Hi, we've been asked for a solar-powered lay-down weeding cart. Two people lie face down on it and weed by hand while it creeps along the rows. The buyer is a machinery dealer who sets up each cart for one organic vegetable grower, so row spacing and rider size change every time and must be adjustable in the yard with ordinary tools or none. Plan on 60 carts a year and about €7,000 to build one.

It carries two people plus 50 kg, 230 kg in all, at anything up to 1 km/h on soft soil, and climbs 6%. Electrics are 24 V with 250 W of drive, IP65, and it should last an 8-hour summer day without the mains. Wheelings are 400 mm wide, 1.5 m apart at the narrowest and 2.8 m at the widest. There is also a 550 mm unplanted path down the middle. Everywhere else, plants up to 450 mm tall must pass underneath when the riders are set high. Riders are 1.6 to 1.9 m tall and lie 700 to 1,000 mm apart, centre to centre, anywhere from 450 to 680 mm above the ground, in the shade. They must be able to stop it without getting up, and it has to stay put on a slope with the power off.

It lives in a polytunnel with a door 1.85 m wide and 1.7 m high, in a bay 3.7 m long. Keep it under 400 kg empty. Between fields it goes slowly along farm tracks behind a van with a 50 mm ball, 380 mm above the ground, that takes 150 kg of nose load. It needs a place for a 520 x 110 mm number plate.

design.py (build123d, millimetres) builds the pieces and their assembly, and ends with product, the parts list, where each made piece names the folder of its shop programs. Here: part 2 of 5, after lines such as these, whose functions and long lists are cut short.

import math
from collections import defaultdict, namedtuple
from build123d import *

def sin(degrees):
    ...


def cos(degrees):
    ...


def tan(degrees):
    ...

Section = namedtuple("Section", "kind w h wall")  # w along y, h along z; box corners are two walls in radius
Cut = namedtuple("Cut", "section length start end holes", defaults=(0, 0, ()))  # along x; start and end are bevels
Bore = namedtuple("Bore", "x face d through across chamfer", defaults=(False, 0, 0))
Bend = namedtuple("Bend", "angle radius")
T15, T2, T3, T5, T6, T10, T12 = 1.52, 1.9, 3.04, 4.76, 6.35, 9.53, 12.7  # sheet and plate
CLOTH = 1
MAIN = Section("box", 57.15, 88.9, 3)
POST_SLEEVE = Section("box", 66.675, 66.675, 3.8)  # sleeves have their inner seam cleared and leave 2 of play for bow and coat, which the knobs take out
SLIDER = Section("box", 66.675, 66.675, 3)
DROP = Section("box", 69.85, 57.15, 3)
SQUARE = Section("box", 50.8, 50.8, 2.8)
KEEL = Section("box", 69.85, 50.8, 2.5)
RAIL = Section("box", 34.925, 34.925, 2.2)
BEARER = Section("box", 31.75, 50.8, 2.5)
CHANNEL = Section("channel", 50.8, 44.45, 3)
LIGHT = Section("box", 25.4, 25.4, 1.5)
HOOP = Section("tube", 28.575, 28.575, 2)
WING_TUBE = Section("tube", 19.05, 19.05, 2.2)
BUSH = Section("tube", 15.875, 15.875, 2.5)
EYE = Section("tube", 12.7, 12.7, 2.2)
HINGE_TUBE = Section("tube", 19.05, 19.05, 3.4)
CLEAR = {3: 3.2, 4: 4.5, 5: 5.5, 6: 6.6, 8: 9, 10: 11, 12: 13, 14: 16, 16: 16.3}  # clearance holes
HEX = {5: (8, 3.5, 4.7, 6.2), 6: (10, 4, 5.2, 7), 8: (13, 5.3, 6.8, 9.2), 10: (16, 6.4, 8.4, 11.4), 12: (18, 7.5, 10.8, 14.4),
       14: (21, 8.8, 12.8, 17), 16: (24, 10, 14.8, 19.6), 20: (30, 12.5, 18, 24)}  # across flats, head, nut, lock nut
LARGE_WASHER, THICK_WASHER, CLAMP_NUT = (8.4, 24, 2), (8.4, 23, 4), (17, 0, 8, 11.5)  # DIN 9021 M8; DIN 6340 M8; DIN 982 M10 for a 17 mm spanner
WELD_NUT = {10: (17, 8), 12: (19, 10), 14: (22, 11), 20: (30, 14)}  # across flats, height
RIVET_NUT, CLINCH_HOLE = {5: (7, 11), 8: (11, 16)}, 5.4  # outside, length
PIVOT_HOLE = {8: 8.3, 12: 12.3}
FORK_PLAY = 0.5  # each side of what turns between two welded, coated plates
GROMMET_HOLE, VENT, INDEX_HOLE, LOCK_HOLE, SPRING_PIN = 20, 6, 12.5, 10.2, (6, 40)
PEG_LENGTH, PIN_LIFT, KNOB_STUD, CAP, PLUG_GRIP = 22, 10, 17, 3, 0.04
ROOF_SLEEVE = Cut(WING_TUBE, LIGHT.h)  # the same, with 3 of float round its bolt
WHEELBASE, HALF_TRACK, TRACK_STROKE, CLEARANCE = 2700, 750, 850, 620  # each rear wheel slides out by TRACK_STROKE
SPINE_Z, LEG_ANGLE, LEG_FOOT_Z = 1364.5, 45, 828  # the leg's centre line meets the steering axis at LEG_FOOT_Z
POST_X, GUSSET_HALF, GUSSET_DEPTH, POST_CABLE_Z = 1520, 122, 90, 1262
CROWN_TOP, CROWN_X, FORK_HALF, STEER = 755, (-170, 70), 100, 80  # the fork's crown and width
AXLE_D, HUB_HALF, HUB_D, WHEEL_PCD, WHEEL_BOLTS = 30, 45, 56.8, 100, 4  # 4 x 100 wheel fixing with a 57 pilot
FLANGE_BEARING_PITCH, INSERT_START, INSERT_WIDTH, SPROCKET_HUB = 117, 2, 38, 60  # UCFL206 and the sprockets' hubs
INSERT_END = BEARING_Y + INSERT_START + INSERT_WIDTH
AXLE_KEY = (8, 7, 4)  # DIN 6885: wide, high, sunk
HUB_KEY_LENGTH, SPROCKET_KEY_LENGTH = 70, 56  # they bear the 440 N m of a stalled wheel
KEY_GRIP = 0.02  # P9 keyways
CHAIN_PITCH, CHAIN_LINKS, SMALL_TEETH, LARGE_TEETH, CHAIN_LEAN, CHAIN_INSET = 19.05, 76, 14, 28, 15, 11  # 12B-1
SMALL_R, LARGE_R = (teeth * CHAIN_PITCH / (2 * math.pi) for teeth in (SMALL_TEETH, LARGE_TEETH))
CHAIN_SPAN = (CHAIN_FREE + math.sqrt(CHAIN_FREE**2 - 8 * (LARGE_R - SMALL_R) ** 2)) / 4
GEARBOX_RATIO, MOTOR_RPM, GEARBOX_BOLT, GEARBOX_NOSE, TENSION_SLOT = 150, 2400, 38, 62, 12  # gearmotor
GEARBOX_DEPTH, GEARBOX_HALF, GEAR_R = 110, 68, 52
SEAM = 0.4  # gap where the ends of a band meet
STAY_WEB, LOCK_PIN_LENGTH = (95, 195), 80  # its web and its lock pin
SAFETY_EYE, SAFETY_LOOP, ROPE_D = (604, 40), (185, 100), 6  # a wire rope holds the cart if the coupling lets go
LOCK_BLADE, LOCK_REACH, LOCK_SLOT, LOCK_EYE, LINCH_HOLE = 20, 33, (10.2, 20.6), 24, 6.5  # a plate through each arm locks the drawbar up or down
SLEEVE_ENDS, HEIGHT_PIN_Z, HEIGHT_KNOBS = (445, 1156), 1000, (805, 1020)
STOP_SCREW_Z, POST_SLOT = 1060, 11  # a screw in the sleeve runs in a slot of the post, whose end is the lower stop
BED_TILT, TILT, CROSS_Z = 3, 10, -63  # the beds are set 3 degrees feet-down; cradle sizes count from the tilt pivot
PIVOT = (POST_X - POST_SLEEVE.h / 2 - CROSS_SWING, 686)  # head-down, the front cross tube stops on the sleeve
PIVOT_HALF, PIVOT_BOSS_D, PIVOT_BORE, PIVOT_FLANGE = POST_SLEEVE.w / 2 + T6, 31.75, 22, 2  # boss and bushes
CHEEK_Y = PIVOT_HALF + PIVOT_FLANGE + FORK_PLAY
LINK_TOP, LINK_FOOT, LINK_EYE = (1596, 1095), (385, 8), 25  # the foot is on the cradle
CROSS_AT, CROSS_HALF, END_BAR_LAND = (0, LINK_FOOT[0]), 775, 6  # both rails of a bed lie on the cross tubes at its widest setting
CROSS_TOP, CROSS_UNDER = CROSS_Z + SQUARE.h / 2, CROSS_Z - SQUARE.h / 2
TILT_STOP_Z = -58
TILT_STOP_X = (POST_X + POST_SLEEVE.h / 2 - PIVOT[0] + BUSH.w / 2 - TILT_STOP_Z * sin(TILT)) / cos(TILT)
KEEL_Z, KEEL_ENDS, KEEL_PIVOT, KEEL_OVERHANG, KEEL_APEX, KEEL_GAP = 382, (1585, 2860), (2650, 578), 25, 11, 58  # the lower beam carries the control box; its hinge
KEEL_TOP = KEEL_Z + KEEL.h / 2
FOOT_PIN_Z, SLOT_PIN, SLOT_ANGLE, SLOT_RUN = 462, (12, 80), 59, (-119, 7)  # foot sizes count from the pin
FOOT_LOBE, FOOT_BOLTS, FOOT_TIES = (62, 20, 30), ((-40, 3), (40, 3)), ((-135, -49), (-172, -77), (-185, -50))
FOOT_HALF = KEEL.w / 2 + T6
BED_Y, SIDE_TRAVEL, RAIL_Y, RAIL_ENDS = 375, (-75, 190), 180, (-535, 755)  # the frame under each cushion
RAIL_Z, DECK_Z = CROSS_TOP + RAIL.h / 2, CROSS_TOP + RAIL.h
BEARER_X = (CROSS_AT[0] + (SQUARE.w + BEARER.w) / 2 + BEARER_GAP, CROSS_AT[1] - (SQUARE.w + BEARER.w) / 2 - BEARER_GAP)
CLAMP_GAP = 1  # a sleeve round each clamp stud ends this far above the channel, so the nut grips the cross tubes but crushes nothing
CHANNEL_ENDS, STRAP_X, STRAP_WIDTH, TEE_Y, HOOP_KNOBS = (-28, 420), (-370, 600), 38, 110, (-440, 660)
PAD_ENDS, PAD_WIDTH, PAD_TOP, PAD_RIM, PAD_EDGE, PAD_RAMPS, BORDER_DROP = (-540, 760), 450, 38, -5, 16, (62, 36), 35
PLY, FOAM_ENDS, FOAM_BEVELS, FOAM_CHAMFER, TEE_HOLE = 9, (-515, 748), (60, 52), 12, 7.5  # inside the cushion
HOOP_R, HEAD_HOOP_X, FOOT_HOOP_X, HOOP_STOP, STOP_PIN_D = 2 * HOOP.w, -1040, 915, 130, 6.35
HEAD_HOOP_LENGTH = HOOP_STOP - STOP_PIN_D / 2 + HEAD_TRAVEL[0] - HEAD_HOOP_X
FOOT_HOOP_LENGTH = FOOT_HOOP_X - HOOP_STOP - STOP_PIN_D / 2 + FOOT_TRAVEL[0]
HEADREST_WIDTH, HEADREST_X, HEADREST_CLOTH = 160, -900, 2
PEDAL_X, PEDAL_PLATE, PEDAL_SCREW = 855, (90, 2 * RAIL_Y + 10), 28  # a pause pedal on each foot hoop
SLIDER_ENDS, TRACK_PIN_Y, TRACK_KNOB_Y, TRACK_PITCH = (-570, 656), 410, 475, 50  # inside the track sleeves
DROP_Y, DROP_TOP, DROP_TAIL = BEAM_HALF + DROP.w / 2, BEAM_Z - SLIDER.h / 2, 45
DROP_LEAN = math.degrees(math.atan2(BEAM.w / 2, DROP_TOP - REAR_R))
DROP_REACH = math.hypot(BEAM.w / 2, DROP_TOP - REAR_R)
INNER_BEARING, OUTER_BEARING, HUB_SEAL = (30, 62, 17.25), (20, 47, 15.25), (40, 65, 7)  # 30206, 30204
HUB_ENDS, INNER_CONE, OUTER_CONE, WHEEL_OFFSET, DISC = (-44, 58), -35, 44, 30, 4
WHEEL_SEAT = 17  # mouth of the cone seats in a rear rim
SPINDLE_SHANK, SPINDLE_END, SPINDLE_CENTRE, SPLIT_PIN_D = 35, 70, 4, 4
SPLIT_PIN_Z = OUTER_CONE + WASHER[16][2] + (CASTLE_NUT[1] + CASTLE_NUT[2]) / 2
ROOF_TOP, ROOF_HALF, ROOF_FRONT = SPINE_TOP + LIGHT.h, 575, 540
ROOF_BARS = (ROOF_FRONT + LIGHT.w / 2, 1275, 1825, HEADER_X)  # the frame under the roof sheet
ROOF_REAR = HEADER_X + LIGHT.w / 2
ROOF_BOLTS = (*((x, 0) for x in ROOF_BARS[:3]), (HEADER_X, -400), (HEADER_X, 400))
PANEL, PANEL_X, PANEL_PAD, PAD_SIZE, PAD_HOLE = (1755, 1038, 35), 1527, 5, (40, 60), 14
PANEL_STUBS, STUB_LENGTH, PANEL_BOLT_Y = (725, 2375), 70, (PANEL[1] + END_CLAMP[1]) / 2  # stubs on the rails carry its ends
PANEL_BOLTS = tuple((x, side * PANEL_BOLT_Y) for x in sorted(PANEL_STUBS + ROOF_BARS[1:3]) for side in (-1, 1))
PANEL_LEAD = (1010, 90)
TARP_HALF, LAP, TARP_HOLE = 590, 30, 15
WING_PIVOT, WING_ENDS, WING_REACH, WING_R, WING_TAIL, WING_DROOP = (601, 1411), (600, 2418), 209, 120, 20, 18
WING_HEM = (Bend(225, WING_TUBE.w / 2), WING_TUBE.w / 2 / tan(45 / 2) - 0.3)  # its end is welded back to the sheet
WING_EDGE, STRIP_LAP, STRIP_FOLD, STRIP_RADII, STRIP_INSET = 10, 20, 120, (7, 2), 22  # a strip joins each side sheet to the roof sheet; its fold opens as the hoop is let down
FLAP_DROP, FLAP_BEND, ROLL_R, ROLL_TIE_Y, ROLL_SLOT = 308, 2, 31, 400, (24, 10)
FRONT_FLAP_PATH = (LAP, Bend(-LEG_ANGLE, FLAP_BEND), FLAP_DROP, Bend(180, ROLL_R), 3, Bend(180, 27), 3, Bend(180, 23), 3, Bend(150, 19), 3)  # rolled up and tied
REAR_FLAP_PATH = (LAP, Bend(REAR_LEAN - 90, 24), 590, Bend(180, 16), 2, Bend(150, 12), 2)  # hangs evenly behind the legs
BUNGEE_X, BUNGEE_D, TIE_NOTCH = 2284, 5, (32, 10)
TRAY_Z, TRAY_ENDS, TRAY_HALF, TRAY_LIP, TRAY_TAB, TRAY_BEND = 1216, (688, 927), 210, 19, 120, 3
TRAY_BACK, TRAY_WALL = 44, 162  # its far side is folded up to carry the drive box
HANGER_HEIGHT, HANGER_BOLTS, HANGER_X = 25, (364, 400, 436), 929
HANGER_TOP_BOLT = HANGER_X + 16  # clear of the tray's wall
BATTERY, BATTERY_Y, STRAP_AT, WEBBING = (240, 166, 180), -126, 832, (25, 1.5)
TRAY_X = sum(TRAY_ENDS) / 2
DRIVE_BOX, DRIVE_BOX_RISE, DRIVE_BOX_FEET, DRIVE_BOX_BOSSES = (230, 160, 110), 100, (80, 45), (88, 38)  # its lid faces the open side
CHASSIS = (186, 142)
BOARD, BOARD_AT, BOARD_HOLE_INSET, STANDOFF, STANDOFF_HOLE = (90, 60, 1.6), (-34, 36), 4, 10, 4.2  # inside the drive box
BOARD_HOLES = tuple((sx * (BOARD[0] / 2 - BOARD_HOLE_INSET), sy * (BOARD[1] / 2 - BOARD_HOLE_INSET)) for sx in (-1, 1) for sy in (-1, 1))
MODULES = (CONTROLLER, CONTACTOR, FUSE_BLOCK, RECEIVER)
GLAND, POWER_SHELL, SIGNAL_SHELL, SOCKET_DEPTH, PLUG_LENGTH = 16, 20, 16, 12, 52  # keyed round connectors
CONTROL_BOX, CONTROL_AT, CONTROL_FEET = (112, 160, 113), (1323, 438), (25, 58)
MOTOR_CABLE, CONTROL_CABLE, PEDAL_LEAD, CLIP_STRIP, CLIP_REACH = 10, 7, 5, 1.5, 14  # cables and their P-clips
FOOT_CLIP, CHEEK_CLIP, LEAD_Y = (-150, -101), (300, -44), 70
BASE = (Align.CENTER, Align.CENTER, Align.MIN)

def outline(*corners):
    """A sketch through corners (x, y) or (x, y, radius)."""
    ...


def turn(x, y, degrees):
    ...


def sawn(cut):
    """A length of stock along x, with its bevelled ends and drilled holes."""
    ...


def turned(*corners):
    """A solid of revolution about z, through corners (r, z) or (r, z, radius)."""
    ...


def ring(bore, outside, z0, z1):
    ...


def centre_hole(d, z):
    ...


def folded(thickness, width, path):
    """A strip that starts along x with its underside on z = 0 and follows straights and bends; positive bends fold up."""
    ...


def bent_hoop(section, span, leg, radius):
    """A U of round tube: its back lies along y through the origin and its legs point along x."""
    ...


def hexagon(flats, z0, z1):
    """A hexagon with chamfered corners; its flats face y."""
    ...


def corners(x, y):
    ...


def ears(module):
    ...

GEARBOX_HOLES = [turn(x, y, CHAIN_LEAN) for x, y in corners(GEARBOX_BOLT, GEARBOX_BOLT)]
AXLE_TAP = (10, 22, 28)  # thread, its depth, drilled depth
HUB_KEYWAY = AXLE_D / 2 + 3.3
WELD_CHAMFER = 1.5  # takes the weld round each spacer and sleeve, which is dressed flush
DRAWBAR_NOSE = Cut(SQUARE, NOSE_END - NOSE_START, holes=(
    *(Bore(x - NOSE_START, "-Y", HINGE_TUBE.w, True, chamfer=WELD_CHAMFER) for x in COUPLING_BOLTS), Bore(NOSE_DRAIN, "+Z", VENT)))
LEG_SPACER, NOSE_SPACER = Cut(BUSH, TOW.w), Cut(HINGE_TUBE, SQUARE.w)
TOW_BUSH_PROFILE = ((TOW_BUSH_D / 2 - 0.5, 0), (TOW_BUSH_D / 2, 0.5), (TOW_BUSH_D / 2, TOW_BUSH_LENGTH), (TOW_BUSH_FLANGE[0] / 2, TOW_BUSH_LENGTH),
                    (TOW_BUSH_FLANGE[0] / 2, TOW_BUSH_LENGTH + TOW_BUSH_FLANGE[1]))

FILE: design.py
def make_drawbar_nose():
    return sawn(DRAWBAR_NOSE)


def make_safety_eye():
    """About its hole; it stands on the underside of the nose."""
    base = SQUARE.h / 2 - SAFETY_EYE[1]
    with BuildPart() as eye:
        extrude(outline((-15, base), (15, base), (15, 15, 14), (-15, 15, 14)), T6)
        Hole(ROPE_D)
    return eye.part


def make_leg_spacer():
    return sawn(LEG_SPACER)


def make_nose_spacer():
    return sawn(NOSE_SPACER)


def make_drawbar_bush():
    return turned((CLEAR[12] / 2, 0), *TOW_BUSH_PROFILE, (CLEAR[12] / 2, TOW_BUSH_PROFILE[-1][1]))


def make_lock_plate():
    """The blade points along -x from the shoulder; the head has a finger hole."""
    half = LOCK_BLADE / 2
    with BuildPart() as plate:
        extrude(outline((0, half), (3 - LOCK_REACH, half), (-LOCK_REACH, half - 3), (-LOCK_REACH, 3 - half), (3 - LOCK_REACH, -half),
                        (0, -half), (0, -19), (42, -19, 12), (42, 19, 12), (0, 19)), T10)
        with Locations((22, 0)):
            Hole(11)
        with Locations((-LOCK_EYE, 0)):
            Hole(LINCH_HOLE / 2)
    return plate.part


# ---------------------------------------------------------------- carriage, cradle and lower beam pieces

CARRIAGE_SLEEVE = Cut(POST_SLEEVE, SLEEVE_ENDS[1] - SLEEVE_ENDS[0], holes=(
    Bore(SLEEVE_ENDS[1] - HEIGHT_PIN_Z, "+Y", INDEX_HOLE), *(Bore(SLEEVE_ENDS[1] - z, "-Z", CLEAR[10]) for z in HEIGHT_KNOBS),
    Bore(SLEEVE_ENDS[1] - STOP_SCREW_Z, "+Z", CLEAR[10]), Bore(SLEEVE_ENDS[1] - FOOT_PIN_Z, "-Y", SLOT_PIN[0], True)))
FOOT_BUSH = Cut(BUSH, 2 * FOOT_HALF)
TILT_STOP = Cut(BUSH, 2 * CHEEK_Y)
CROSS_TUBE = Cut(SQUARE, 2 * CROSS_HALF, holes=(Bore(20, "-Z", VENT),))
LOWER_BEAM = Cut(KEEL, KEEL_ENDS[1] - KEEL_ENDS[0])
DIAGONAL_REACH = (KEEL_PIVOT[1] - KEEL_TOP) / sin(45)
HINGE_BUSH = Cut(HINGE_TUBE, KEEL_GAP - 2 * FORK_PLAY)
FRONT_DIAGONAL = Cut(SQUARE, DIAGONAL_REACH + KEEL_OVERHANG, -45, 0, (Bore(DIAGONAL_REACH, "-Y", HINGE_BUSH.section.w, True),))
REAR_DIAGONAL = Cut(SQUARE, DIAGONAL_REACH - KEEL_APEX - SQUARE.h / 2, 0, 45, (Bore(80, "-Z", VENT),))
PIVOT_BUSH_LENGTH, PIVOT_BOLT = 22, 16
PIVOT_BUSH_PROFILE = ((PIVOT_BORE / 2 - 0.6, -PIVOT_BUSH_LENGTH), (PIVOT_BORE / 2 + 0.03, 1 - PIVOT_BUSH_LENGTH), (PIVOT_BORE / 2 + 0.03, 0), (15, 0), (15, PIVOT_FLANGE))
PIVOT_BUSH_BORE = PIVOT_BOLT + 0.15  # it closes by 0.05 when pressed in


def make_carriage_sleeve():
    return sawn(CARRIAGE_SLEEVE)


def make_foot_bush():
    return sawn(FOOT_BUSH)


def make_tilt_stop():
    return sawn(TILT_STOP)


def make_cross_tube():
    return sawn(CROSS_TUBE)


def make_lower_beam():
    return sawn(LOWER_BEAM)


def make_front_diagonal():
    return sawn(FRONT_DIAGONAL)


def make_rear_diagonal():
    return sawn(REAR_DIAGONAL)


def make_hinge_bush():
    return sawn(HINGE_BUSH)


def make_pivot_lug():
    back = POST_X - PIVOT[0] + 20
    with BuildPart() as lug:
        extrude(outline((back, -26, 5), (back, 79, 5), (42, 79, 8), (-62, -26, 24)), T6)
        Hole((PIVOT_BOSS_D + 0.3) / 2)
    return lug.part


def make_pivot_boss():
    bore, r = PIVOT_BORE / 2, PIVOT_BOSS_D / 2
    return turned((bore + 0.5, -PIVOT_HALF), (r, -PIVOT_HALF), (r, PIVOT_HALF), (bore + 0.5, PIVOT_HALF), (bore, PIVOT_HALF - 0.5), (bore, 0.5 - PIVOT_HALF))


def make_pivot_bush():
    return turned((PIVOT_BUSH_BORE / 2, -PIVOT_BUSH_LENGTH), *PIVOT_BUSH_PROFILE, (PIVOT_BUSH_BORE / 2, PIVOT_FLANGE))


def make_upper_link_lug():
    base = POST_X + POST_SLEEVE.h / 2 - LINK_TOP[0]
    with BuildPart() as lug:
        extrude(outline((base, 22), (base, -52), (20, -10, 18), (20, 22, 19)), T6)
        Hole(PIVOT_HOLE[12] / 2)
    return lug.part


def make_lower_link_lug():
    base = CROSS_TOP - LINK_FOOT[1]
    with BuildPart() as lug:
        extrude(outline((-19, base), (19, base), (19, 19, 18), (-19, 19, 18)), T6)
        Hole(PIVOT_HOLE[12] / 2)
    return lug.part


def make_foot_plate():
    """About the slot pin, whose slot it covers. Its nose slopes at 45 degrees under the control box."""
    nx, nz = CONTROL_AT[0] - POST_X + T5 * cos(45), CONTROL_AT[1] - FOOT_PIN_Z - T5 * sin(45)
    (half, top, r), under = FOOT_LOBE, KEEL_Z - KEEL.h / 2 - FOOT_PIN_Z
    with BuildPart() as plate:
        extrude(outline((half, under, 6), (half, top, r), (-half, top, r), (-half, -33, 10), (nx - 5.6, nz - 5.6), (nx - 38, nz - 38, 4),
                        (-218, -120, 30), (-150, -120, 30), (-128, under, 20)), T5)
        Hole(CLEAR[12] / 2)
        with Locations(*FOOT_TIES):
            Hole(CLEAR[10] / 2)
        with Locations(*FOOT_BOLTS):
            Hole(CLEAR[8] / 2)
        with Locations(FOOT_CLIP):
            Hole(4 / 2)
    return plate.part


def make_control_box_plate():
    with BuildPart() as plate:
        with BuildSketch():
            RectangleRounded(2 * CONTROL_FEET[0] + 46, 2 * CONTROL_FEET[1] + 24, 8)
        extrude(amount=T5)
        with Locations(*corners(*CONTROL_FEET)):
            Hole(CLEAR[5] / 2)
    return plate.part


def make_slot_cheek():
    """About the slot pin, which reaches neither end of the slot."""
    (half, top, r), drop, tail = FOOT_LOBE, KEEL_Z - FOOT_PIN_Z, KEEL_ENDS[0] - POST_X + 90
    with BuildPart() as cheek:
        with BuildSketch():
            add(outline((tail, drop - 20, 6), (tail, drop + 20, 6), (half, drop + 20, 8), (half, top, r), (-half, top, r), (-half, -40, 20),
                        (-80, -116, 14), (-44, -116, 20), (-14, drop - 20, 20)))
            with Locations(turn(sum(SLOT_RUN) / 2, 0, SLOT_ANGLE)):
                SlotCenterToCenter(SLOT_RUN[1] - SLOT_RUN[0], SLOT_PIN[0] + 0.4, rotation=SLOT_ANGLE, mode=Mode.SUBTRACT)
        extrude(amount=T6)
        with Locations(*FOOT_BOLTS):
            Hole(8 / 2)
    return cheek.part


def make_cradle_end_bar():
    """Shuts both cross tubes and keeps them parallel; its top lies flush with theirs."""
    reach, low = SQUARE.w / 2 + END_BAR_LAND, CROSS_UNDER - END_BAR_LAND
    with BuildPart() as bar:
        extrude(outline((CROSS_AT[0] - reach, low, 5), (CROSS_AT[1] + reach, low, 5), (CROSS_AT[1] + reach, CROSS_TOP, 5), (CROSS_AT[0] - reach, CROSS_TOP, 5)), T5)
    return bar.part


def make_cradle_cheek():
    """About the tilt pivot; both cross tubes pass through it, and between them it arches over the lower beam's foot."""
    low, high, rear, arch = CROSS_UNDER - 13, CROSS_TOP + 12, CROSS_AT[1] + 40, 24
    with BuildPart() as cheek:
        with BuildSketch():
            add(outline((-40, low, 10), (36, low, 15), (62, low + arch, 20), (rear - 125, low + arch, 20), (rear - 85, low, 20), (rear, low, 10), (rear, high, 10),
                        (rear - 85, high, 20), (rear - 125, high + arch, 20), (56, high + arch, 30), (16, 24, 24), (-26, 24, 22), (-40, high, 20)))
            Circle(CLEAR[16] / 2, mode=Mode.SUBTRACT)
            with Locations(*[(x, CROSS_Z) for x in CROSS_AT]):
                RectangleRounded(SQUARE.w + 0.3, SQUARE.h + 0.3, 2 * SQUARE.wall, mode=Mode.SUBTRACT)
            with Locations((TILT_STOP_X, TILT_STOP_Z)):
                Circle(CLEAR[10] / 2, mode=Mode.SUBTRACT)
            with Locations(CHEEK_CLIP):
                Circle(4 / 2, mode=Mode.SUBTRACT)
        extrude(amount=T6)
    return cheek.part


# ---------------------------------------------------------------- bed pieces

BED_INNER = 2 * RAIL_Y - RAIL.w
STOP_PIN = Cut(Section("round", STOP_PIN_D, STOP_PIN_D, 0), RAIL.w)
BED_RAIL = Cut(RAIL, RAIL_ENDS[1] - RAIL_ENDS[0], holes=(
    *(Bore(x - RAIL_ENDS[0], "-Z", CLEAR[10]) for x in HOOP_KNOBS), Bore(HOOP_STOP - RAIL_ENDS[0], "-Y", STOP_PIN_D, True)))
BED_BEARER = Cut(BEARER, BED_INNER, holes=(Bore(BED_INNER / 2, "+Z", BUSH.w, True, chamfer=WELD_CHAMFER),))
CLAMP_SLEEVE = Cut(BUSH, DECK_Z - CROSS_UNDER - CLAMP_GAP)
CLAMP_CHANNEL = Cut(CHANNEL, CHANNEL_ENDS[1] - CHANNEL_ENDS[0], holes=tuple(Bore(x - CHANNEL_ENDS[0], "-Z", CLEAR[10]) for x in BEARER_X))
PAD_X, PAD_LENGTH = sum(PAD_ENDS) / 2, PAD_ENDS[1] - PAD_ENDS[0]
FOAM_HALF, FOAM_HEIGHT = PAD_WIDTH / 2 - 2 * CLOTH, PAD_TOP - CLOTH - DECK_Z - PLY
FOAM_SECTION = ((-FOAM_HALF, 0), (FOAM_HALF, 0), (FOAM_HALF, FOAM_HEIGHT - FOAM_CHAMFER), (FOAM_HALF - FOAM_CHAMFER, FOAM_HEIGHT),
                (FOAM_CHAMFER - FOAM_HALF, FOAM_HEIGHT), (-FOAM_HALF, FOAM_HEIGHT - FOAM_CHAMFER))
BORDER_SIDE, BORDER_END, BORDER_R = PAD_LENGTH / 2 - PAD_EDGE - SEAM / 2, PAD_WIDTH - 2 * PAD_EDGE, PAD_EDGE - 2 * CLOTH
BORDER_PATH = (BORDER_SIDE, Bend(90, BORDER_R), BORDER_END, Bend(90, BORDER_R), BORDER_SIDE)
BORDER_NOTCH = (HOOP.w + 2, RAIL_Z + BORDER_DROP / 2)  # width, and its centre above the strip's middle
HEADREST_HALF = RAIL_Y - 0.04  # stretched onto the hoop
HEADREST_PATH = (HEADREST_HALF, Bend(180, HOOP.w / 2), 2 * HEADREST_HALF, Bend(180, HOOP.w / 2), HEADREST_HALF)
HEADREST_FOAM = Cut(Section("rect", HEADREST_WIDTH - 4, HOOP.w, 0), 2 * RAIL_Y - HOOP.w)


def make_bed_rail():
    return sawn(BED_RAIL)


def make_stop_pin():
    return sawn(STOP_PIN)


def make_bed_bearer():
    return sawn(BED_BEARER)


def make_clamp_sleeve():
    return sawn(CLAMP_SLEEVE)


def make_clamp_channel():
    return sawn(CLAMP_CHANNEL)


def make_bed_strap():
    with BuildPart() as strap:
        Box(STRAP_WIDTH, BED_INNER, T5, align=BASE)
        with Locations((0, -TEE_Y), (0, TEE_Y)):
            Hole(CLEAR[6] / 2)
        with Locations((0, LEAD_Y)):
            Hole(4 / 2)
    return strap.part


def make_pad_board():
    with BuildPart() as board:
        with BuildSketch():
            with Locations((PAD_X, 0)):
                RectangleRounded(PAD_LENGTH - 8, 2 * FOAM_HALF, PAD_EDGE)
        extrude(amount=PLY)
        with Locations(*[(x, side * TEE_Y) for x in STRAP_X for side in (-1, 1)]):
            Hole(TEE_HOLE / 2)
        with Locations(*[(x, 0) for x in BEARER_X]):
            Hole(12)
    return board.part


def make_pad_foam():
    with BuildPart() as foam:
        with BuildSketch(Plane.YZ.offset(FOAM_ENDS[0])):
            add(outline(*FOAM_SECTION))
        extrude(amount=FOAM_ENDS[1] - FOAM_ENDS[0])
        split(bisect_by=Plane((FOAM_ENDS[0], 0, 0), z_dir=(cos(FOAM_BEVELS[0]), 0, -sin(FOAM_BEVELS[0]))), keep=Keep.TOP)
        split(bisect_by=Plane((FOAM_ENDS[1], 0, 0), z_dir=(cos(FOAM_BEVELS[1]), 0, sin(FOAM_BEVELS[1]))), keep=Keep.BOTTOM)
    return foam.part


def pad_form(edge):
    """The cushion's shape above its rim, with edges rounded to this radius."""
    front, rear, top = PAD_ENDS[0] + PAD_EDGE, PAD_ENDS[1] - PAD_EDGE, PAD_TOP - PAD_EDGE
    with BuildPart() as form:
        with BuildSketch(Plane.XZ):
            add(outline((front, -BORDER_DROP), (rear, -BORDER_DROP), (rear, 2), (rear - PAD_RAMPS[1], top), (front + PAD_RAMPS[0], top), (front, 0)))
        extrude(amount=PAD_WIDTH / 2 - PAD_EDGE, both=True)
        offset(amount=edge, kind=Kind.ARC)
        split(bisect_by=Plane.XY.offset(PAD_RIM), keep=Keep.TOP)
    return form.part


def make_pad_cover():
    with BuildPart() as cover:
        add(pad_form(PAD_EDGE))
        add(pad_form(PAD_EDGE - CLOTH), mode=Mode.SUBTRACT)
    return cover.part


def make_pad_border():
    """Half of the band that hangs round the bed frame, notched for a hoop's legs."""
    with BuildPart() as border:
        add(folded(CLOTH, BORDER_DROP, BORDER_PATH))
        with BuildSketch(Plane.YZ.offset(BORDER_SIDE + BORDER_R)):
            with Locations(*[(BORDER_NOTCH[1] - BORDER_DROP / 2, BORDER_R + CLOTH + BORDER_END / 2 + side * RAIL_Y) for side in (-1, 1)]):
                SlotCenterToCenter(BORDER_DROP, BORDER_NOTCH[0])
        extrude(amount=2 * CLOTH, both=True, mode=Mode.SUBTRACT)
    return border.part


def make_head_hoop():
    return bent_hoop(HOOP, 2 * RAIL_Y, HEAD_HOOP_LENGTH, HOOP_R)


def make_foot_hoop():
    return bent_hoop(HOOP, 2 * RAIL_Y, FOOT_HOOP_LENGTH, HOOP_R)


def make_headrest_sleeve():
    with BuildPart() as sleeve:
        with BuildSketch(Plane.XZ):
            with Locations((0, HEADREST_CLOTH + HOOP.w / 2)):
                SlotCenterToCenter(2 * HEADREST_HALF, HOOP.w + 2 * HEADREST_CLOTH)
                SlotCenterToCenter(2 * HEADREST_HALF, HOOP.w, mode=Mode.SUBTRACT)
        extrude(amount=HEADREST_WIDTH / 2, both=True)
    return sleeve.part


def make_headrest_foam():
    with BuildPart() as foam:
        Box(HEADREST_FOAM.length, HEADREST_FOAM.section.w, HEADREST_FOAM.section.h, align=(Align.MIN, Align.CENTER, Align.CENTER))
    return foam.part


def make_pedal_plate():
    with BuildPart() as plate:
        with BuildSketch():
            RectangleRounded(*PEDAL_PLATE, 12)
        extrude(amount=T3)
        with Locations((0, -PEDAL_SCREW), (0, PEDAL_SCREW)):
            Hole(CLEAR[5] / 2)
        with Locations((0, LEAD_Y)):
            Hole(GROMMET_HOLE / 2)
    return plate.part


# ---------------------------------------------------------------- rear carrier pieces

TRACK_SLIDER = Cut(SLIDER, SLIDER_ENDS[1] - SLIDER_ENDS[0], holes=tuple(
    Bore(TRACK_PIN_Y - slide - SLIDER_ENDS[0], "+Z", INDEX_HOLE) for slide in range(0, TRACK_STROKE + 1, TRACK_PITCH)))
DROP_LEG = Cut(DROP, DROP_REACH + DROP_TAIL, DROP_LEAN, 0, (Bore(DROP_REACH, "+Y", SPINDLE_SHANK + 0.5, True),))
SPINDLE_ROOT = DROP_Y + DROP.w / 2 - HALF_TRACK
SPINDLE_D, SPINDLE_THREAD, SPINDLE_RELIEF = 43, 16, (13.8, 3)
SPINDLE_PROFILE = ((SPINDLE_THREAD / 2 - 1.2, SPINDLE_END), (SPINDLE_THREAD / 2, SPINDLE_END - 1.2), (SPINDLE_THREAD / 2, OUTER_CONE - 2),
                   (OUTER_BEARING[0] / 2 - 0.8, OUTER_CONE - 2), (OUTER_BEARING[0] / 2 - 0.005, OUTER_CONE - 3), (OUTER_BEARING[0] / 2 - 0.005, OUTER_CONE - 22),
                   (INNER_BEARING[0] / 2 - 0.005, INNER_CONE + 22), (INNER_BEARING[0] / 2 - 0.005, INNER_CONE), (HUB_SEAL[0] / 2 - 0.8, INNER_CONE),
                   (HUB_SEAL[0] / 2, INNER_CONE - 1.5), (HUB_SEAL[0] / 2, HUB_ENDS[0] - 4), (SPINDLE_D / 2, HUB_ENDS[0] - 8), (SPINDLE_D / 2, SPINDLE_ROOT))
SPINDLE_SHANK_PROFILE = ((SPINDLE_SHANK / 2 - 1, SPINDLE_ROOT - DROP.w - 5), (SPINDLE_SHANK / 2, SPINDLE_ROOT - DROP.w - 4), (SPINDLE_SHANK / 2, SPINDLE_ROOT), (SPINDLE_D / 2, SPINDLE_ROOT))


def make_track_slider():
    return sawn(TRACK_SLIDER)


def make_drop_leg():
    return sawn(DROP_LEG)


def make_spindle():
    with BuildPart() as spindle:
        add(turned((0, SPINDLE_END), *SPINDLE_PROFILE, *SPINDLE_SHANK_PROFILE[-2::-1], (0, SPINDLE_SHANK_PROFILE[0][1])))
        add(ring(SPINDLE_RELIEF[0], SPINDLE_THREAD + 1, OUTER_CONE - 2, OUTER_CONE - 2 + SPINDLE_RELIEF[1]), mode=Mode.SUBTRACT)
        with Locations(Plane((0, 0, SPLIT_PIN_Z), z_dir=(1, 0, 0))):
            Hole(SPLIT_PIN_D / 2)
        add(centre_hole(SPINDLE_CENTRE, SPINDLE_END), mode=Mode.SUBTRACT)
    return spindle.part


# ---------------------------------------------------------------- roof and tray pieces

ROOF_RAIL = Cut(LIGHT, ROOF_REAR - ROOF_FRONT - 2 * CAP)
ROOF_INNER = ROOF_HALF - LIGHT.w


def roof_bar(at):
    return Cut(LIGHT, 2 * ROOF_INNER, holes=(*(Bore(ROOF_INNER + y, "+Z", ROOF_SLEEVE.section.w, True) for x, y in ROOF_BOLTS if x == at),
                                             *(Bore(ROOF_INNER + y, "+Z", RIVET_NUT[8][0]) for x, y in PANEL_BOLTS if x == at)))


def strip_path():
    """From the roof sheet over the fold, and down onto the side sheet."""
    crest, trough = STRIP_RADII[0], STRIP_RADII[1] + CLOTH
    y, z = turn(WING_EDGE, WING_TUBE.w / 2 + CLOTH, -WING_DROOP)
    run = WING_PIVOT[0] + y - TARP_HALF - (crest + trough) * sin(STRIP_FOLD) + trough * sin(WING_DROOP)
    fall = ROOF_TOP + CLOTH - WING_PIVOT[1] - z - crest * (1 - cos(STRIP_FOLD)) - trough * (cos(WING_DROOP) - cos(STRIP_FOLD))
    return STRIP_LAP + run - fall / tan(STRIP_FOLD), Bend(-STRIP_FOLD, crest), fall / sin(STRIP_FOLD), Bend(STRIP_FOLD - WING_DROOP, STRIP_RADII[1]), STRIP_LAP


PANEL_STUB = Cut(LIGHT, STUB_LENGTH, holes=(Bore(ROOF_INNER - PANEL_BOLT_Y, "+Z", RIVET_NUT[8][0]),))
FRONT_ROOF_BAR, PANEL_BAR, _, REAR_ROOF_BAR = map(roof_bar, ROOF_BARS)
WING_SPAN = WING_ENDS[1] - WING_ENDS[0]
STRIP_PATH, STRIP_WIDTH = strip_path(), WING_SPAN - 2 * STRIP_INSET
TIES = tuple(side * (BUNGEE_X - sum(WING_ENDS) / 2) for side in (-1, 1))
WING_SCREWS = [(40, side * WING_SPAN / 2) for side in (-1, 1)]  # hold the sheet's inner corners
WING_HEM_WIDTH = 2 * (TIES[1] - TIE_NOTCH[1])
WING_SHEET = ((WING_EDGE, -(WING_SPAN + WING_TUBE.w) / 2), (WING_REACH, -(WING_SPAN + WING_TUBE.w) / 2, WING_R - 15),
              (WING_REACH, (WING_SPAN + WING_TUBE.w) / 2, WING_R - 15), (WING_EDGE, (WING_SPAN + WING_TUBE.w) / 2))
FLAP_HOLE, ROLL_SLOT_AT = LAP - LIGHT.w / 2, -ROLL_SLOT[0] / 2 - 1
ROLL_START = Location((LAP, 0, -FLAP_BEND), (0, LEG_ANGLE, 0)) * Pos(FLAP_DROP, 0, FLAP_BEND)  # where the front flap begins to curl
TRAY_FOLD = Bend(90, TRAY_BEND)
TRAY_SLOT = ((WEBBING[0] + 3, 4), (STRAP_AT - TRAY_X, BATTERY_Y + BATTERY[1] / 2 + WEBBING[1] / 2))
TRAY_HOLES = [(x, DRIVE_BOX_RISE + z) for x, z in corners(*DRIVE_BOX_FEET)]  # in the wall, from the floor's top face
CHASSIS_NUTS = [at for module in MODULES for at in ears(module)]
CHASSIS_STANDOFFS = [(BOARD_AT[0] + x, BOARD_AT[1] + y) for x, y in BOARD_HOLES]


def make_roof_rail():
    return sawn(ROOF_RAIL)


def make_front_roof_bar():
    return sawn(FRONT_ROOF_BAR)


def make_panel_bar():
    return sawn(PANEL_BAR)


def make_panel_stub():
    return sawn(PANEL_STUB)


def make_roof_sleeve():
    return sawn(ROOF_SLEEVE)


def make_rear_roof_bar():
    return sawn(REAR_ROOF_BAR)


def make_hoop_tab():
    """About the side hoop's pivot; x points outboard."""
    rail, top = ROOF_HALF - WING_PIVOT[0], ROOF_TOP - 4 - WING_PIVOT[1]
    with BuildPart() as tab:
        extrude(outline((rail, top), (rail, -27, 4), (-4, -27, 10), (14, -8, 12), (14, top - 6, 10)), T5)
        Hole(PIVOT_HOLE[8] / 2)
    return tab.part


def make_friction_disc():
    with BuildPart() as disc:
        Cylinder(LARGE_WASHER[1] / 2, T3, align=BASE)
        Hole(PIVOT_HOLE[8] / 2)
    return disc.part


def make_side_hoop():
    with BuildPart() as hoop:
        add(bent_hoop(WING_TUBE, WING_SPAN, WING_REACH + WING_TAIL, WING_R))
        with Locations(Plane((WING_REACH, 0, 0), z_dir=(0, 1, 0))):
            Hole(EYE.w / 2)
        with Locations(*[(WING_REACH - x, y, WING_TUBE.w / 2) for x, y in WING_SCREWS]):
            Hole(RIVET_NUT[5][0] / 2, 2 * WING_TUBE.wall)
    return hoop.part


def make_side_sheet():
    """x runs outboard from the hoop's pivot; the hem wraps down round the hoop."""
    with BuildPart() as sheet:
        extrude(outline(*WING_SHEET), CLOTH)
        with Locations((WING_REACH - 1, 0)):
            add(folded(CLOTH, WING_HEM_WIDTH, (1, Bend(-WING_HEM[0].angle, WING_HEM[0].radius), WING_HEM[1])))
        with BuildSketch():
            with Locations(*[(WING_REACH, y) for y in TIES]):
                SlotOverall(*TIE_NOTCH)
            with Locations(*WING_SCREWS):
                Circle(CLEAR[5] / 2)
        extrude(amount=CLOTH, mode=Mode.SUBTRACT)
    return sheet.part


def make_hinge_strip():
    return folded(CLOTH, STRIP_WIDTH, STRIP_PATH)


def make_roof_sheet():
    with BuildPart() as sheet:
        extrude(outline((ROOF_FRONT, -TARP_HALF), (ROOF_REAR, -TARP_HALF), (ROOF_REAR, TARP_HALF), (ROOF_FRONT, TARP_HALF)), CLOTH)
        with Locations(*ROOF_BOLTS):
            Hole(TARP_HOLE / 2)
        with Locations(*PANEL_BOLTS):
            Hole(CLEAR[8] / 2)
        with Locations(PANEL_LEAD):
            Hole(7)
    return sheet.part


def flap(path, bolts):
    with BuildPart() as sheet:
        add(folded(CLOTH, 2 * TARP_HALF, path))
        with Locations(*[(FLAP_HOLE, y) for _, y in bolts]):
            Hole(TARP_HOLE / 2, 2 * CLOTH)
    return sheet.part


def make_front_flap():
    with BuildPart() as sheet:
        add(flap(FRONT_FLAP_PATH, ROOF_BOLTS[:1]))
        with BuildSketch(Plane(ROLL_START)):
            with Locations((ROLL_SLOT_AT, -ROLL_TIE_Y), (ROLL_SLOT_AT, ROLL_TIE_Y)):
                SlotOverall(*ROLL_SLOT)
        extrude(amount=CLOTH, mode=Mode.SUBTRACT)
    return sheet.part


def make_rear_flap():
    return flap(REAR_FLAP_PATH, ROOF_BOLTS[3:])


def make_panel_pad():
    """About its bolt; it lies under the panel's frame and its clamp."""
    with BuildPart() as pad:
        with BuildSketch():
            with Locations((0, -PAD_HOLE)):
                RectangleRounded(*PAD_SIZE, 4)
        extrude(amount=PANEL_PAD)
        Hole(CLEAR[8] / 2)
    return pad.part


def make_tray_hanger():
    """About the foot of its upright; the arm reaches forward to the leg."""
    front, lug, rise = HANGER_BOLTS[0] - HANGER_X - 16, HANGER_TOP_BOLT - HANGER_X, SPINE_Z - TRAY_Z
    with BuildPart() as hanger:
        extrude(outline((front, 0, 6), (14, 0), (14, rise - 32, 10), (lug + 16, rise - 14, 10), (lug + 16, rise + 18, 8), (-14, rise + 18, 8),
                        (-14, HANGER_HEIGHT, 10), (front, HANGER_HEIGHT, 6)), T5)
        with Locations((lug, rise), *[(x - HANGER_X, HANGER_HEIGHT / 2) for x in HANGER_BOLTS]):
            Hole(CLEAR[8] / 2)
    return hanger.part


def make_battery_tray():
    """A lip along the near side, a wall along the far side, and a tab ahead of and behind the battery."""
    length = TRAY_ENDS[1] - TRAY_ENDS[0]
    with BuildPart() as tray:
        with Locations((0, -TRAY_HALF)):
            Box(length, TRAY_HALF + TRAY_BACK, T3, align=(Align.CENTER, Align.MIN, Align.MIN))
        for side, edge, high in ((-1, TRAY_HALF, TRAY_LIP), (1, TRAY_BACK, TRAY_WALL)):
            with Locations(Location((0, side * (edge - 1), 0), 90 * side)):
                add(folded(T3, length, (1, TRAY_FOLD, high)))
            with Locations(Location((side * (length / 2 - 1), BATTERY_Y, 0), 90 - 90 * side)):
                add(folded(T3, TRAY_TAB, (1, TRAY_FOLD, TRAY_LIP)))
        with Locations(*[Plane((x, TRAY_BACK + TRAY_BEND, T3 + z), z_dir=(0, -1, 0)) for x, z in TRAY_HOLES]):
            Hole(CLEAR[5] / 2, 2 * T3)
        with Locations(TRAY_SLOT[1]):
            Box(*TRAY_SLOT[0], 3 * T3, mode=Mode.SUBTRACT)
    return tray.part


def make_chassis_plate():
    with BuildPart() as plate:
        with BuildSketch():
            RectangleRounded(*CHASSIS, 5)
        extrude(amount=T3)
        with Locations(*corners(*DRIVE_BOX_BOSSES)):
            Hole(CLEAR[4] / 2)
        with Locations(*CHASSIS_NUTS):
            Hole(CLINCH_HOLE / 2)
        with Locations(*CHASSIS_STANDOFFS):
            Hole(STANDOFF_HOLE / 2)
    return plate.part


def make_logic_board():
    with BuildPart() as board:
        Box(*BOARD, align=BASE)
        with Locations(*BOARD_HOLES):
            Hole(CLEAR[3] / 2)
    return board.part


# ---------------------------------------------------------------- standard parts

def make_bolt(d, length):
    with BuildPart() as bolt:
        add(hexagon(HEX[d][0], 0, HEX[d][1]))
        add(turned((0, 0), (d / 2, 0), (d / 2, 0.6 - length), (d / 2 - 0.6, -length), (0, -length)))
    return bolt.part


def make_cap_screw(d, length):
    head, key = {8: (13, 6), 10: (16, 8)}[d]
    with BuildPart() as screw:
        add(turned((0, -length), (d / 2 - 0.6, -length), (d / 2, 0.6 - length), (d / 2, 0), (head / 2, 0), (head / 2, 0.9 * d), (head / 2 - 0.09 * d, d), (0, d)))
        with BuildSketch(Plane.XY.offset(d)):
            RegularPolygon(key / 2, 6, major_radius=False)
        extrude(amount=-0.55 * d, mode=Mode.SUBTRACT)
    return screw.part


def make_screw(d, length):
    head, high = {3: (5.6, 2.4), 4: (8, 3.1), 5: (9.5, 3.7)}[d]
    with BuildPart() as screw:
        add(turned((0, -length), (d / 2, -length), (d / 2, 0), (head / 2, 0), (head / 2, high, high / 2), (0, high)))
        with Locations(*[Location((0, 0, high), angle) for angle in (0, 90)]):
            Box(0.9 * d, 0.2 * d, high, mode=Mode.SUBTRACT)
    return screw.part


def make_nut(d, flats, high):
    with BuildPart() as nut:
        add(hexagon(flats, 0, high))
        Hole(d / 2)
    return nut.part


def make_wheel_nut():
    """Its 60 degree cone seats in the rim."""
    with BuildPart() as nut:
        add(hexagon(19, 0, 12))
        add(turned((0, 0), (WHEEL_SEAT / 2, 0), (WHEEL_SEAT / 2 - 3 * tan(30), -3), (0, -3)))
        Hole(12 / 2)
    return nut.part


def make_lock_nut(d, size=None):
    flats, _, high, top = size or HEX[d]
    with BuildPart() as nut:
        add(make_nut(d, flats, high))
        add(turned((d / 2, high), (0.47 * flats, high), (0.4 * flats, top), (d / 2, top)))
    return nut.part


def make_washer(bore, outside, thickness):
    return ring(bore, outside, 0, thickness)


def make_rivet_nut(d):
    """Its flush head and the bulge behind the wall are left off"""
    return ring(d, RIVET_NUT[d][0], -RIVET_NUT[d][1], 0)


def make_clinch_nut():
    return turned((2, -0.9), (CLINCH_HOLE / 2, -0.9), (CLINCH_HOLE / 2, 0), (3.95, 0), (3.95, 2), (2, 2))


def make_spring_pin(d, length):
    return turned((0.3 * d, -length / 2), (d / 2 - 0.4, -length / 2), (d / 2, 1 - length / 2), (d / 2, length / 2 - 1), (d / 2 - 0.4, length / 2), (0.3 * d, length / 2))


def make_tee_nut():
    return turned((3, 1), (9.5, 1), (9.5, 0), (TEE_HOLE / 2, 0), (TEE_HOLE / 2, 1 - PLY), (3, 1 - PLY))


def make_key(size, length):
    with BuildPart() as key:
        with BuildSketch():
            SlotOverall(length, size[0])
        extrude(amount=size[1])
    return key.part

def make_cap(section, depth=10):
    """A ribbed plastic plug; z points out of the tube."""
    kind, w, h, wall = section
    if kind == "tube":
        grip = w / 2 - wall + PLUG_GRIP
        return turned((0, 0), (grip - 2, 0), (grip - 2, -10), (grip - 0.6, -10), (grip, -9), (grip, 0), (w / 2, 0), (w / 2, CAP, 1.5), (0, CAP))
    with BuildPart() as cap:
        with BuildSketch():
            RectangleRounded(w, h, 2 * wall)
        extrude(amount=CAP)
        chamfer(cap.edges().group_by(Axis.Z)[-1], 1.2)
        with BuildSketch():
            RectangleRounded(w - 2 * (wall - PLUG_GRIP), h - 2 * (wall - PLUG_GRIP), wall + PLUG_GRIP)
            Rectangle(w - 2 * wall - 4, h - 2 * wall - 4, mode=Mode.SUBTRACT)
        extrude(amount=-depth)
    return cap.part


def make_grommet(bore=12):
    hole, wall = GROMMET_HOLE / 2, MAIN.wall
    return turned((bore / 2, 2), (hole + 3, 2), (hole + 3, 0), (hole, 0), (hole, -wall), (hole + 0.8, -wall), (hole - 1, -wall - 3), (bore / 2, -wall - 3))


def make_gland():
    with BuildPart() as gland:
        add(hexagon(19, 0, 3.5))
        add(turned((0, -8), (GLAND / 2, -8), (GLAND / 2, 0), (7.6, 0), (7.6, 5.5), (10.6, 5.5), (10.6, 25, 5), (0, 25)))
        Hole(10 / 2)
    return gland.part


def make_socket(shell):
    """Screws into a wall at z = 0; a rib in its mouth keys the plug."""
    r = shell / 2
    with BuildPart() as socket:
        add(turned((0, -SOCKET_DEPTH), (r - 1, -SOCKET_DEPTH), (r - 1, -8), (r, -8), (r, 13), (r - 2, 13), (r - 2.5, 12.5), (r - 2.5, 5), (0, 5)))
        add(hexagon(shell + 4, 0, 3))
        with Locations((r - 2.5, 0, 5)):
            Box(2, 2, 7, align=BASE)
    return socket.part


def make_plug(shell):
    """As it sits in its socket. Its coupling ring is drawn in one with its body"""
    r = shell / 2
    with BuildPart() as plug:
        add(turned((0, 5.5), (r - 3.2, 5.5), (r - 2.7, 6), (r - 2.7, 13), (r, 13), (r, 5), (r + 2.5, 5), (r + 2.5, 19, 1), (r + 0.5, 19),
                   (r + 0.5, PLUG_LENGTH - 10), (r - 2, PLUG_LENGTH), (0, PLUG_LENGTH)))
        with Locations((r - 2.9, 0, 5)):
            Box(1.8, 2.4, 7.5, align=BASE, mode=Mode.SUBTRACT)
    return plug.part


def make_star_knob():
    """Its origin is its tip, which bears on the tube within a sleeve."""
    with BuildPart() as knob:
        add(turned((0, 0), (4, 0), (5, 1), (5, KNOB_STUD), (9, KNOB_STUD), (10, 24), (20, 26, 2), (20, 37, 4), (0, 38)))
        with PolarLocations(23, 7):
            Hole(6)
    return knob.part


def make_index_body():
    nut = WELD_NUT[20][1]
    with BuildPart() as body:
        add(turned((6.05, 2), (10, 2), (10, nut), (10, 38, 2), (6.05, 38)))
        add(hexagon(24, nut, nut + 8))
        Hole(6.05)
        add(ring(12, 15, nut, nut + 4 + PIN_LIFT), mode=Mode.SUBTRACT)
    return body.part


def make_index_pin():
    nut = WELD_NUT[20][1]
    return turned((0, -11), (5, -11), (6, -10), (6, nut), (7.4, nut), (7.4, nut + 4), (6, nut + 4), (6, 38), (10, 38), (10, 46, 2), (16, 50, 2), (16, 59, 4), (0, 60))


def make_ball_lock_pin():
    return turned((0, -LOCK_PIN_LENGTH - 8), (4, -LOCK_PIN_LENGTH - 8), (5, -LOCK_PIN_LENGTH - 7), (5, 0), (9, 0), (9, 4), (6, 6), (6, 12), (10, 14), (10, 18, 2), (3, 18), (3, 21), (0, 21))


def make_linch_pin():
    """The pin points to -z; its ring stands over its head in the x-z plane."""
    with BuildPart() as pin:
        add(turned((0, -26), (2.2, -26), (3, -24), (3, 0), (4.3, 0), (4.3, 9), (0, 9)))
        with Locations(Location((0, 0, 19), (90, 0, 0))):
            Torus(13, 1.4)
    return pin.part


def clip_loop(cable):
    return -CLIP_REACH, 0, cable / 2 + CLIP_STRIP


def make_clip(cable, screw):
    with BuildPart() as clip:
        with Locations((-CLIP_REACH, 0, 0)):
            Box(CLIP_REACH + 7, 12, CLIP_STRIP, align=(Align.MIN, Align.CENTER, Align.MIN))
        with Locations(Location(clip_loop(cable), (90, 0, 0))):
            Cylinder(cable / 2 + CLIP_STRIP, 12)
            Hole(cable / 2)
        Hole(CLEAR[screw] / 2)
    return clip.part


def make_cone(size):
    """The inner ring and rollers of a taper roller bearing; its back face is on z = 0."""
    d, outside, wide = size
    return turned((d / 2, 1), (d / 2 + 1, 0), (0.3 * d + 0.2 * outside, 0), (outside / 2 - 2.6, 3), (outside / 2 - 5.6, wide - 1), (d / 2, wide - 1))


def make_cup(size):
    d, outside, wide = size
    return turned((outside / 2 - 2.55, 3), (outside / 2, 3), (outside / 2, wide), (outside / 2 - 5.55, wide), (outside / 2 - 5.55, wide - 1))


def make_seal(size):
    d, outside, wide = size
    return turned((d / 2, 0), (outside / 2, 0), (outside / 2, wide), (outside / 2 - 2, wide), (outside / 2 - 2, 2), (d / 2 + 3, 2), (d / 2 + 3, wide - 1),
                  (d / 2, wide - 1), (d / 2, wide - 2.5), (d / 2 + 1, 2), (d / 2, 1))


def make_flange_bearing():
    with BuildPart() as housing:
        with BuildSketch():
            add(outline((-74, -10, 9), (0, -43, 36), (74, -10, 9), (74, 10, 9), (0, 43, 36), (-74, 10, 9)))
        extrude(amount=13)
        add(turned((0, 13), (39, 13), (37, 31, 4), (0, 31)))
        Hole(44.1 / 2)
        with Locations((FLANGE_BEARING_PITCH / 2, 0), (-FLANGE_BEARING_PITCH / 2, 0)):
            Hole(CLEAR[14] / 2)
    return housing.part


def make_bearing_insert():
    return ring(AXLE_D, 44, INSERT_START, INSERT_START + INSERT_WIDTH)


# ---------------------------------------------------------------- bought drive

SHAFT_SHOULDER = INSERT_END - FORK_HALF  # from the gearbox's mounting face
SMALL_KEY_Z, SHAFT_END = SHAFT_SHOULDER + (SPROCKET_HUB - 1) / 2, SHAFT_SHOULDER + SPROCKET_HUB - 1
ROLLER_D, CHAIN_INNER, CHAIN_PLATE, TOOTH_WIDTH = 12.07, 11.7, 1.85, 11.1
CHAIN_SPLAY = math.degrees(math.asin((LARGE_R - SMALL_R) / CHAIN_SPAN))
CHAIN_STRAIGHT = CHAIN_SPAN * cos(CHAIN_SPLAY)
LARGE_WRAP, SMALL_WRAP = (r * math.radians(180 + side * 2 * CHAIN_SPLAY) for r, side in ((LARGE_R, 1), (SMALL_R, -1)))
LARGE_PHASE = 90 - CHAIN_SPLAY  # where a roller lies on each sprocket
SMALL_PHASE = CHAIN_SPLAY - 90 - math.degrees((LARGE_WRAP + CHAIN_STRAIGHT) / SMALL_R)


def roller(run):
    """A point on the chain's pitch line; the axle is at the origin and the gearbox lies along x."""
    if run < LARGE_WRAP + CHAIN_STRAIGHT:
        return turn(LARGE_R, max(run - LARGE_WRAP, 0), LARGE_PHASE + math.degrees(min(run, LARGE_WRAP) / LARGE_R))
    run -= LARGE_WRAP + CHAIN_STRAIGHT
    x, y = turn(SMALL_R, max(run - SMALL_WRAP, 0), CHAIN_SPLAY - 90 + math.degrees(min(run, SMALL_WRAP) / SMALL_R))
    return CHAIN_SPAN + x, y


def make_chain():
    pins = [Vector(roller(k * CHAIN_PITCH)) for k in range(CHAIN_LINKS)]
    links = [Location((a + b) / 2, math.degrees(math.atan2((b - a).Y, (b - a).X))) for a, b in zip(pins, pins[1:] + pins[:1])]
    with BuildPart() as chain:
        with BuildSketch():
            with Locations(*pins):
                Circle(ROLLER_D / 2)
        extrude(amount=CHAIN_INNER / 2, both=True)
        for first, high in enumerate((16.1, 14.5)):
            z = CHAIN_INNER / 2 + first * CHAIN_PLATE
            with BuildSketch(Plane.XY.offset(z), Plane.XY.offset(-z - CHAIN_PLATE)):
                with Locations(*links[first::2]):
                    SlotCenterToCenter(CHAIN_PITCH, high)
            extrude(amount=CHAIN_PLATE)
    return chain.part


def sprocket(teeth, radius, phase, hub):
    with BuildPart() as wheel:
        with BuildSketch(Plane.XY.offset(CHAIN_INSET)):
            Circle(radius + 5.5)
            with PolarLocations(radius, teeth, phase):
                add(outline((-11.2, 0, 6.1), (0.7, -7.2), (7, -9.9), (7, 9.9), (0.7, 7.2)), mode=Mode.SUBTRACT)
                Circle(ROLLER_D / 2 + 0.02, mode=Mode.SUBTRACT)
        extrude(amount=TOOTH_WIDTH / 2, both=True)
        Cylinder(hub / 2, SPROCKET_HUB, align=BASE)
        Hole(AXLE_D / 2)
        Box(HUB_KEYWAY, AXLE_KEY[0], 3 * SPROCKET_HUB, align=(Align.MIN, Align.CENTER, Align.CENTER), mode=Mode.SUBTRACT)
    return wheel.part


def make_large_sprocket():
    return sprocket(LARGE_TEETH, LARGE_R, LARGE_PHASE, 56)


def make_small_sprocket():
    return sprocket(SMALL_TEETH, SMALL_R, SMALL_PHASE, 52)


GEAR_Z = -GEARBOX_DEPTH / 2
MOTOR_AXIS = Location((0, 0, GEAR_Z), (-90, 0, 0))  # in the gearbox, pointing up
MOTOR_Z = (84, 234, 274)  # flange, tail, end of the brake
TERMINAL_BOX, TERMINAL_AT = (44, 32, 48), (0, -56, MOTOR_Z[1] - 50)
MOTOR_SOCKET = Pos(TERMINAL_AT) * Location((TERMINAL_BOX[0] / 2, 0, 0), (0, 90, 0))


def make_gearbox_case():
    with BuildPart() as case:
        with BuildSketch():
            RectangleRounded(2 * GEARBOX_HALF, 2 * GEARBOX_HALF, 22)
        extrude(amount=-GEARBOX_DEPTH)
        Cylinder(GEARBOX_NOSE / 2, SHAFT_SHOULDER - 3, align=BASE)
        with Locations(MOTOR_AXIS):
            add(turned((0, GEARBOX_HALF), (36, GEARBOX_HALF), (44, MOTOR_Z[0] - 6), (44, MOTOR_Z[0]), (0, MOTOR_Z[0])))
            add(ring(0, 24, 0, MOTOR_Z[0]), mode=Mode.SUBTRACT)
        add(ring(0, 2 * GEAR_R + 6, GEAR_Z - 18, GEAR_Z + 18), mode=Mode.SUBTRACT)
        add(ring(0, 40.1, 8 - GEARBOX_DEPTH, SHAFT_SHOULDER), mode=Mode.SUBTRACT)
        with Locations(*GEARBOX_HOLES, *[Plane((*at, -GEARBOX_DEPTH), z_dir=(0, 0, -1)) for at in GEARBOX_HOLES]):
            Hole(8 / 2, 20)
    return case.part


def make_gearbox_output():
    r, end, (thread, deep, _) = AXLE_D / 2, SHAFT_END, AXLE_TAP
    with BuildPart() as shaft:
        add(turned((0, 10 - GEARBOX_DEPTH), (20, 10 - GEARBOX_DEPTH), (20, GEAR_Z - 15), (GEAR_R, GEAR_Z - 15), (GEAR_R, GEAR_Z + 15), (20, GEAR_Z + 15),
                   (20, SHAFT_SHOULDER), (r, SHAFT_SHOULDER), (r, end - 1), (r - 1, end), (thread / 2, end), (thread / 2, end - deep), (0, end - deep)))
        with BuildSketch(Plane.YZ.offset(r - AXLE_KEY[2])):
            with Locations((0, SMALL_KEY_Z)):
                SlotOverall(SPROCKET_KEY_LENGTH, AXLE_KEY[0] - KEY_GRIP, rotation=90)
        extrude(amount=AXLE_KEY[1], mode=Mode.SUBTRACT)
    return shaft.part


def make_motor_stator():
    z0, z1, _ = MOTOR_Z
    with BuildPart() as motor:
        add(turned((6.05, z0), (44, z0), (44, z0 + 12), (42, z0 + 12), (42, z1 - 22), (44, z1 - 22), (44, z1, 3), (6.05, z1),
                   (6.05, z1 - 12), (28, z1 - 12), (28, z0 + 12), (6.05, z0 + 12)))
        with Locations(TERMINAL_AT):
            Box(*TERMINAL_BOX)
        with Locations(MOTOR_SOCKET):
            Hole(POWER_SHELL / 2, SOCKET_DEPTH + 2)
    return motor.part


def make_motor_rotor():
    """Pinion, armature, commutator and brake disc; the stages between the pinion and the output wheel are left out"""
    z0, z1, z2 = MOTOR_Z
    return turned((0, GEAR_R + 0.5), (9, GEAR_R + 0.5), (9, z0 - 8), (6, z0 - 8), (6, z0 + 20), (27.5, z0 + 20), (27.5, z1 - 45), (14, z1 - 40), (14, z1 - 18),
                  (6, z1 - 18), (6, z1 + 4), (28, z1 + 4), (28, z1 + 10), (6, z1 + 10), (6, z2 - 10), (0, z2 - 10))


def make_motor_brake():
    _, z1, z2 = MOTOR_Z
    return turned((30, z1), (38, z1), (38, z2, 5), (0, z2), (0, z2 - 8), (7, z2 - 8), (7, z1 + 10.2), (30, z1 + 10.2))


# ---------------------------------------------------------------- bought wheels and fittings

def rim(seat, half, disc, vents):
    """A pressed steel drop-centre wheel about z. The disc is a line of (r, z) from the pilot out to the well."""
    well, lip = seat - 18, seat + 17
    side = [(lip, half + 9), (lip, half), (seat, half, 3), (seat, half - 24, 5), (well, half - 32, 5)]
    under = [(lip - 3, half + 9), (lip - 3, half + 3), (seat - 3, half + 3, 5), (seat - 3, half - 22, 3), (well - 3, half - 30, 7)]
    flip = lambda line: [(r, -z, *rest) for r, z, *rest in line[::-1]]
    with BuildPart() as wheel:
        add(turned(*side, *flip(side), *flip(under)[::-1], *under[::-1]))
        add(turned(*disc, *[(r, z + DISC, *rest) for r, z, *rest in disc[::-1]]))
        with PolarLocations(WHEEL_PCD / 2, WHEEL_BOLTS, 45):
            Hole(CLEAR[12] / 2)
        with PolarLocations(*vents[:2]):
            Hole(vents[2] / 2)
    return wheel.part
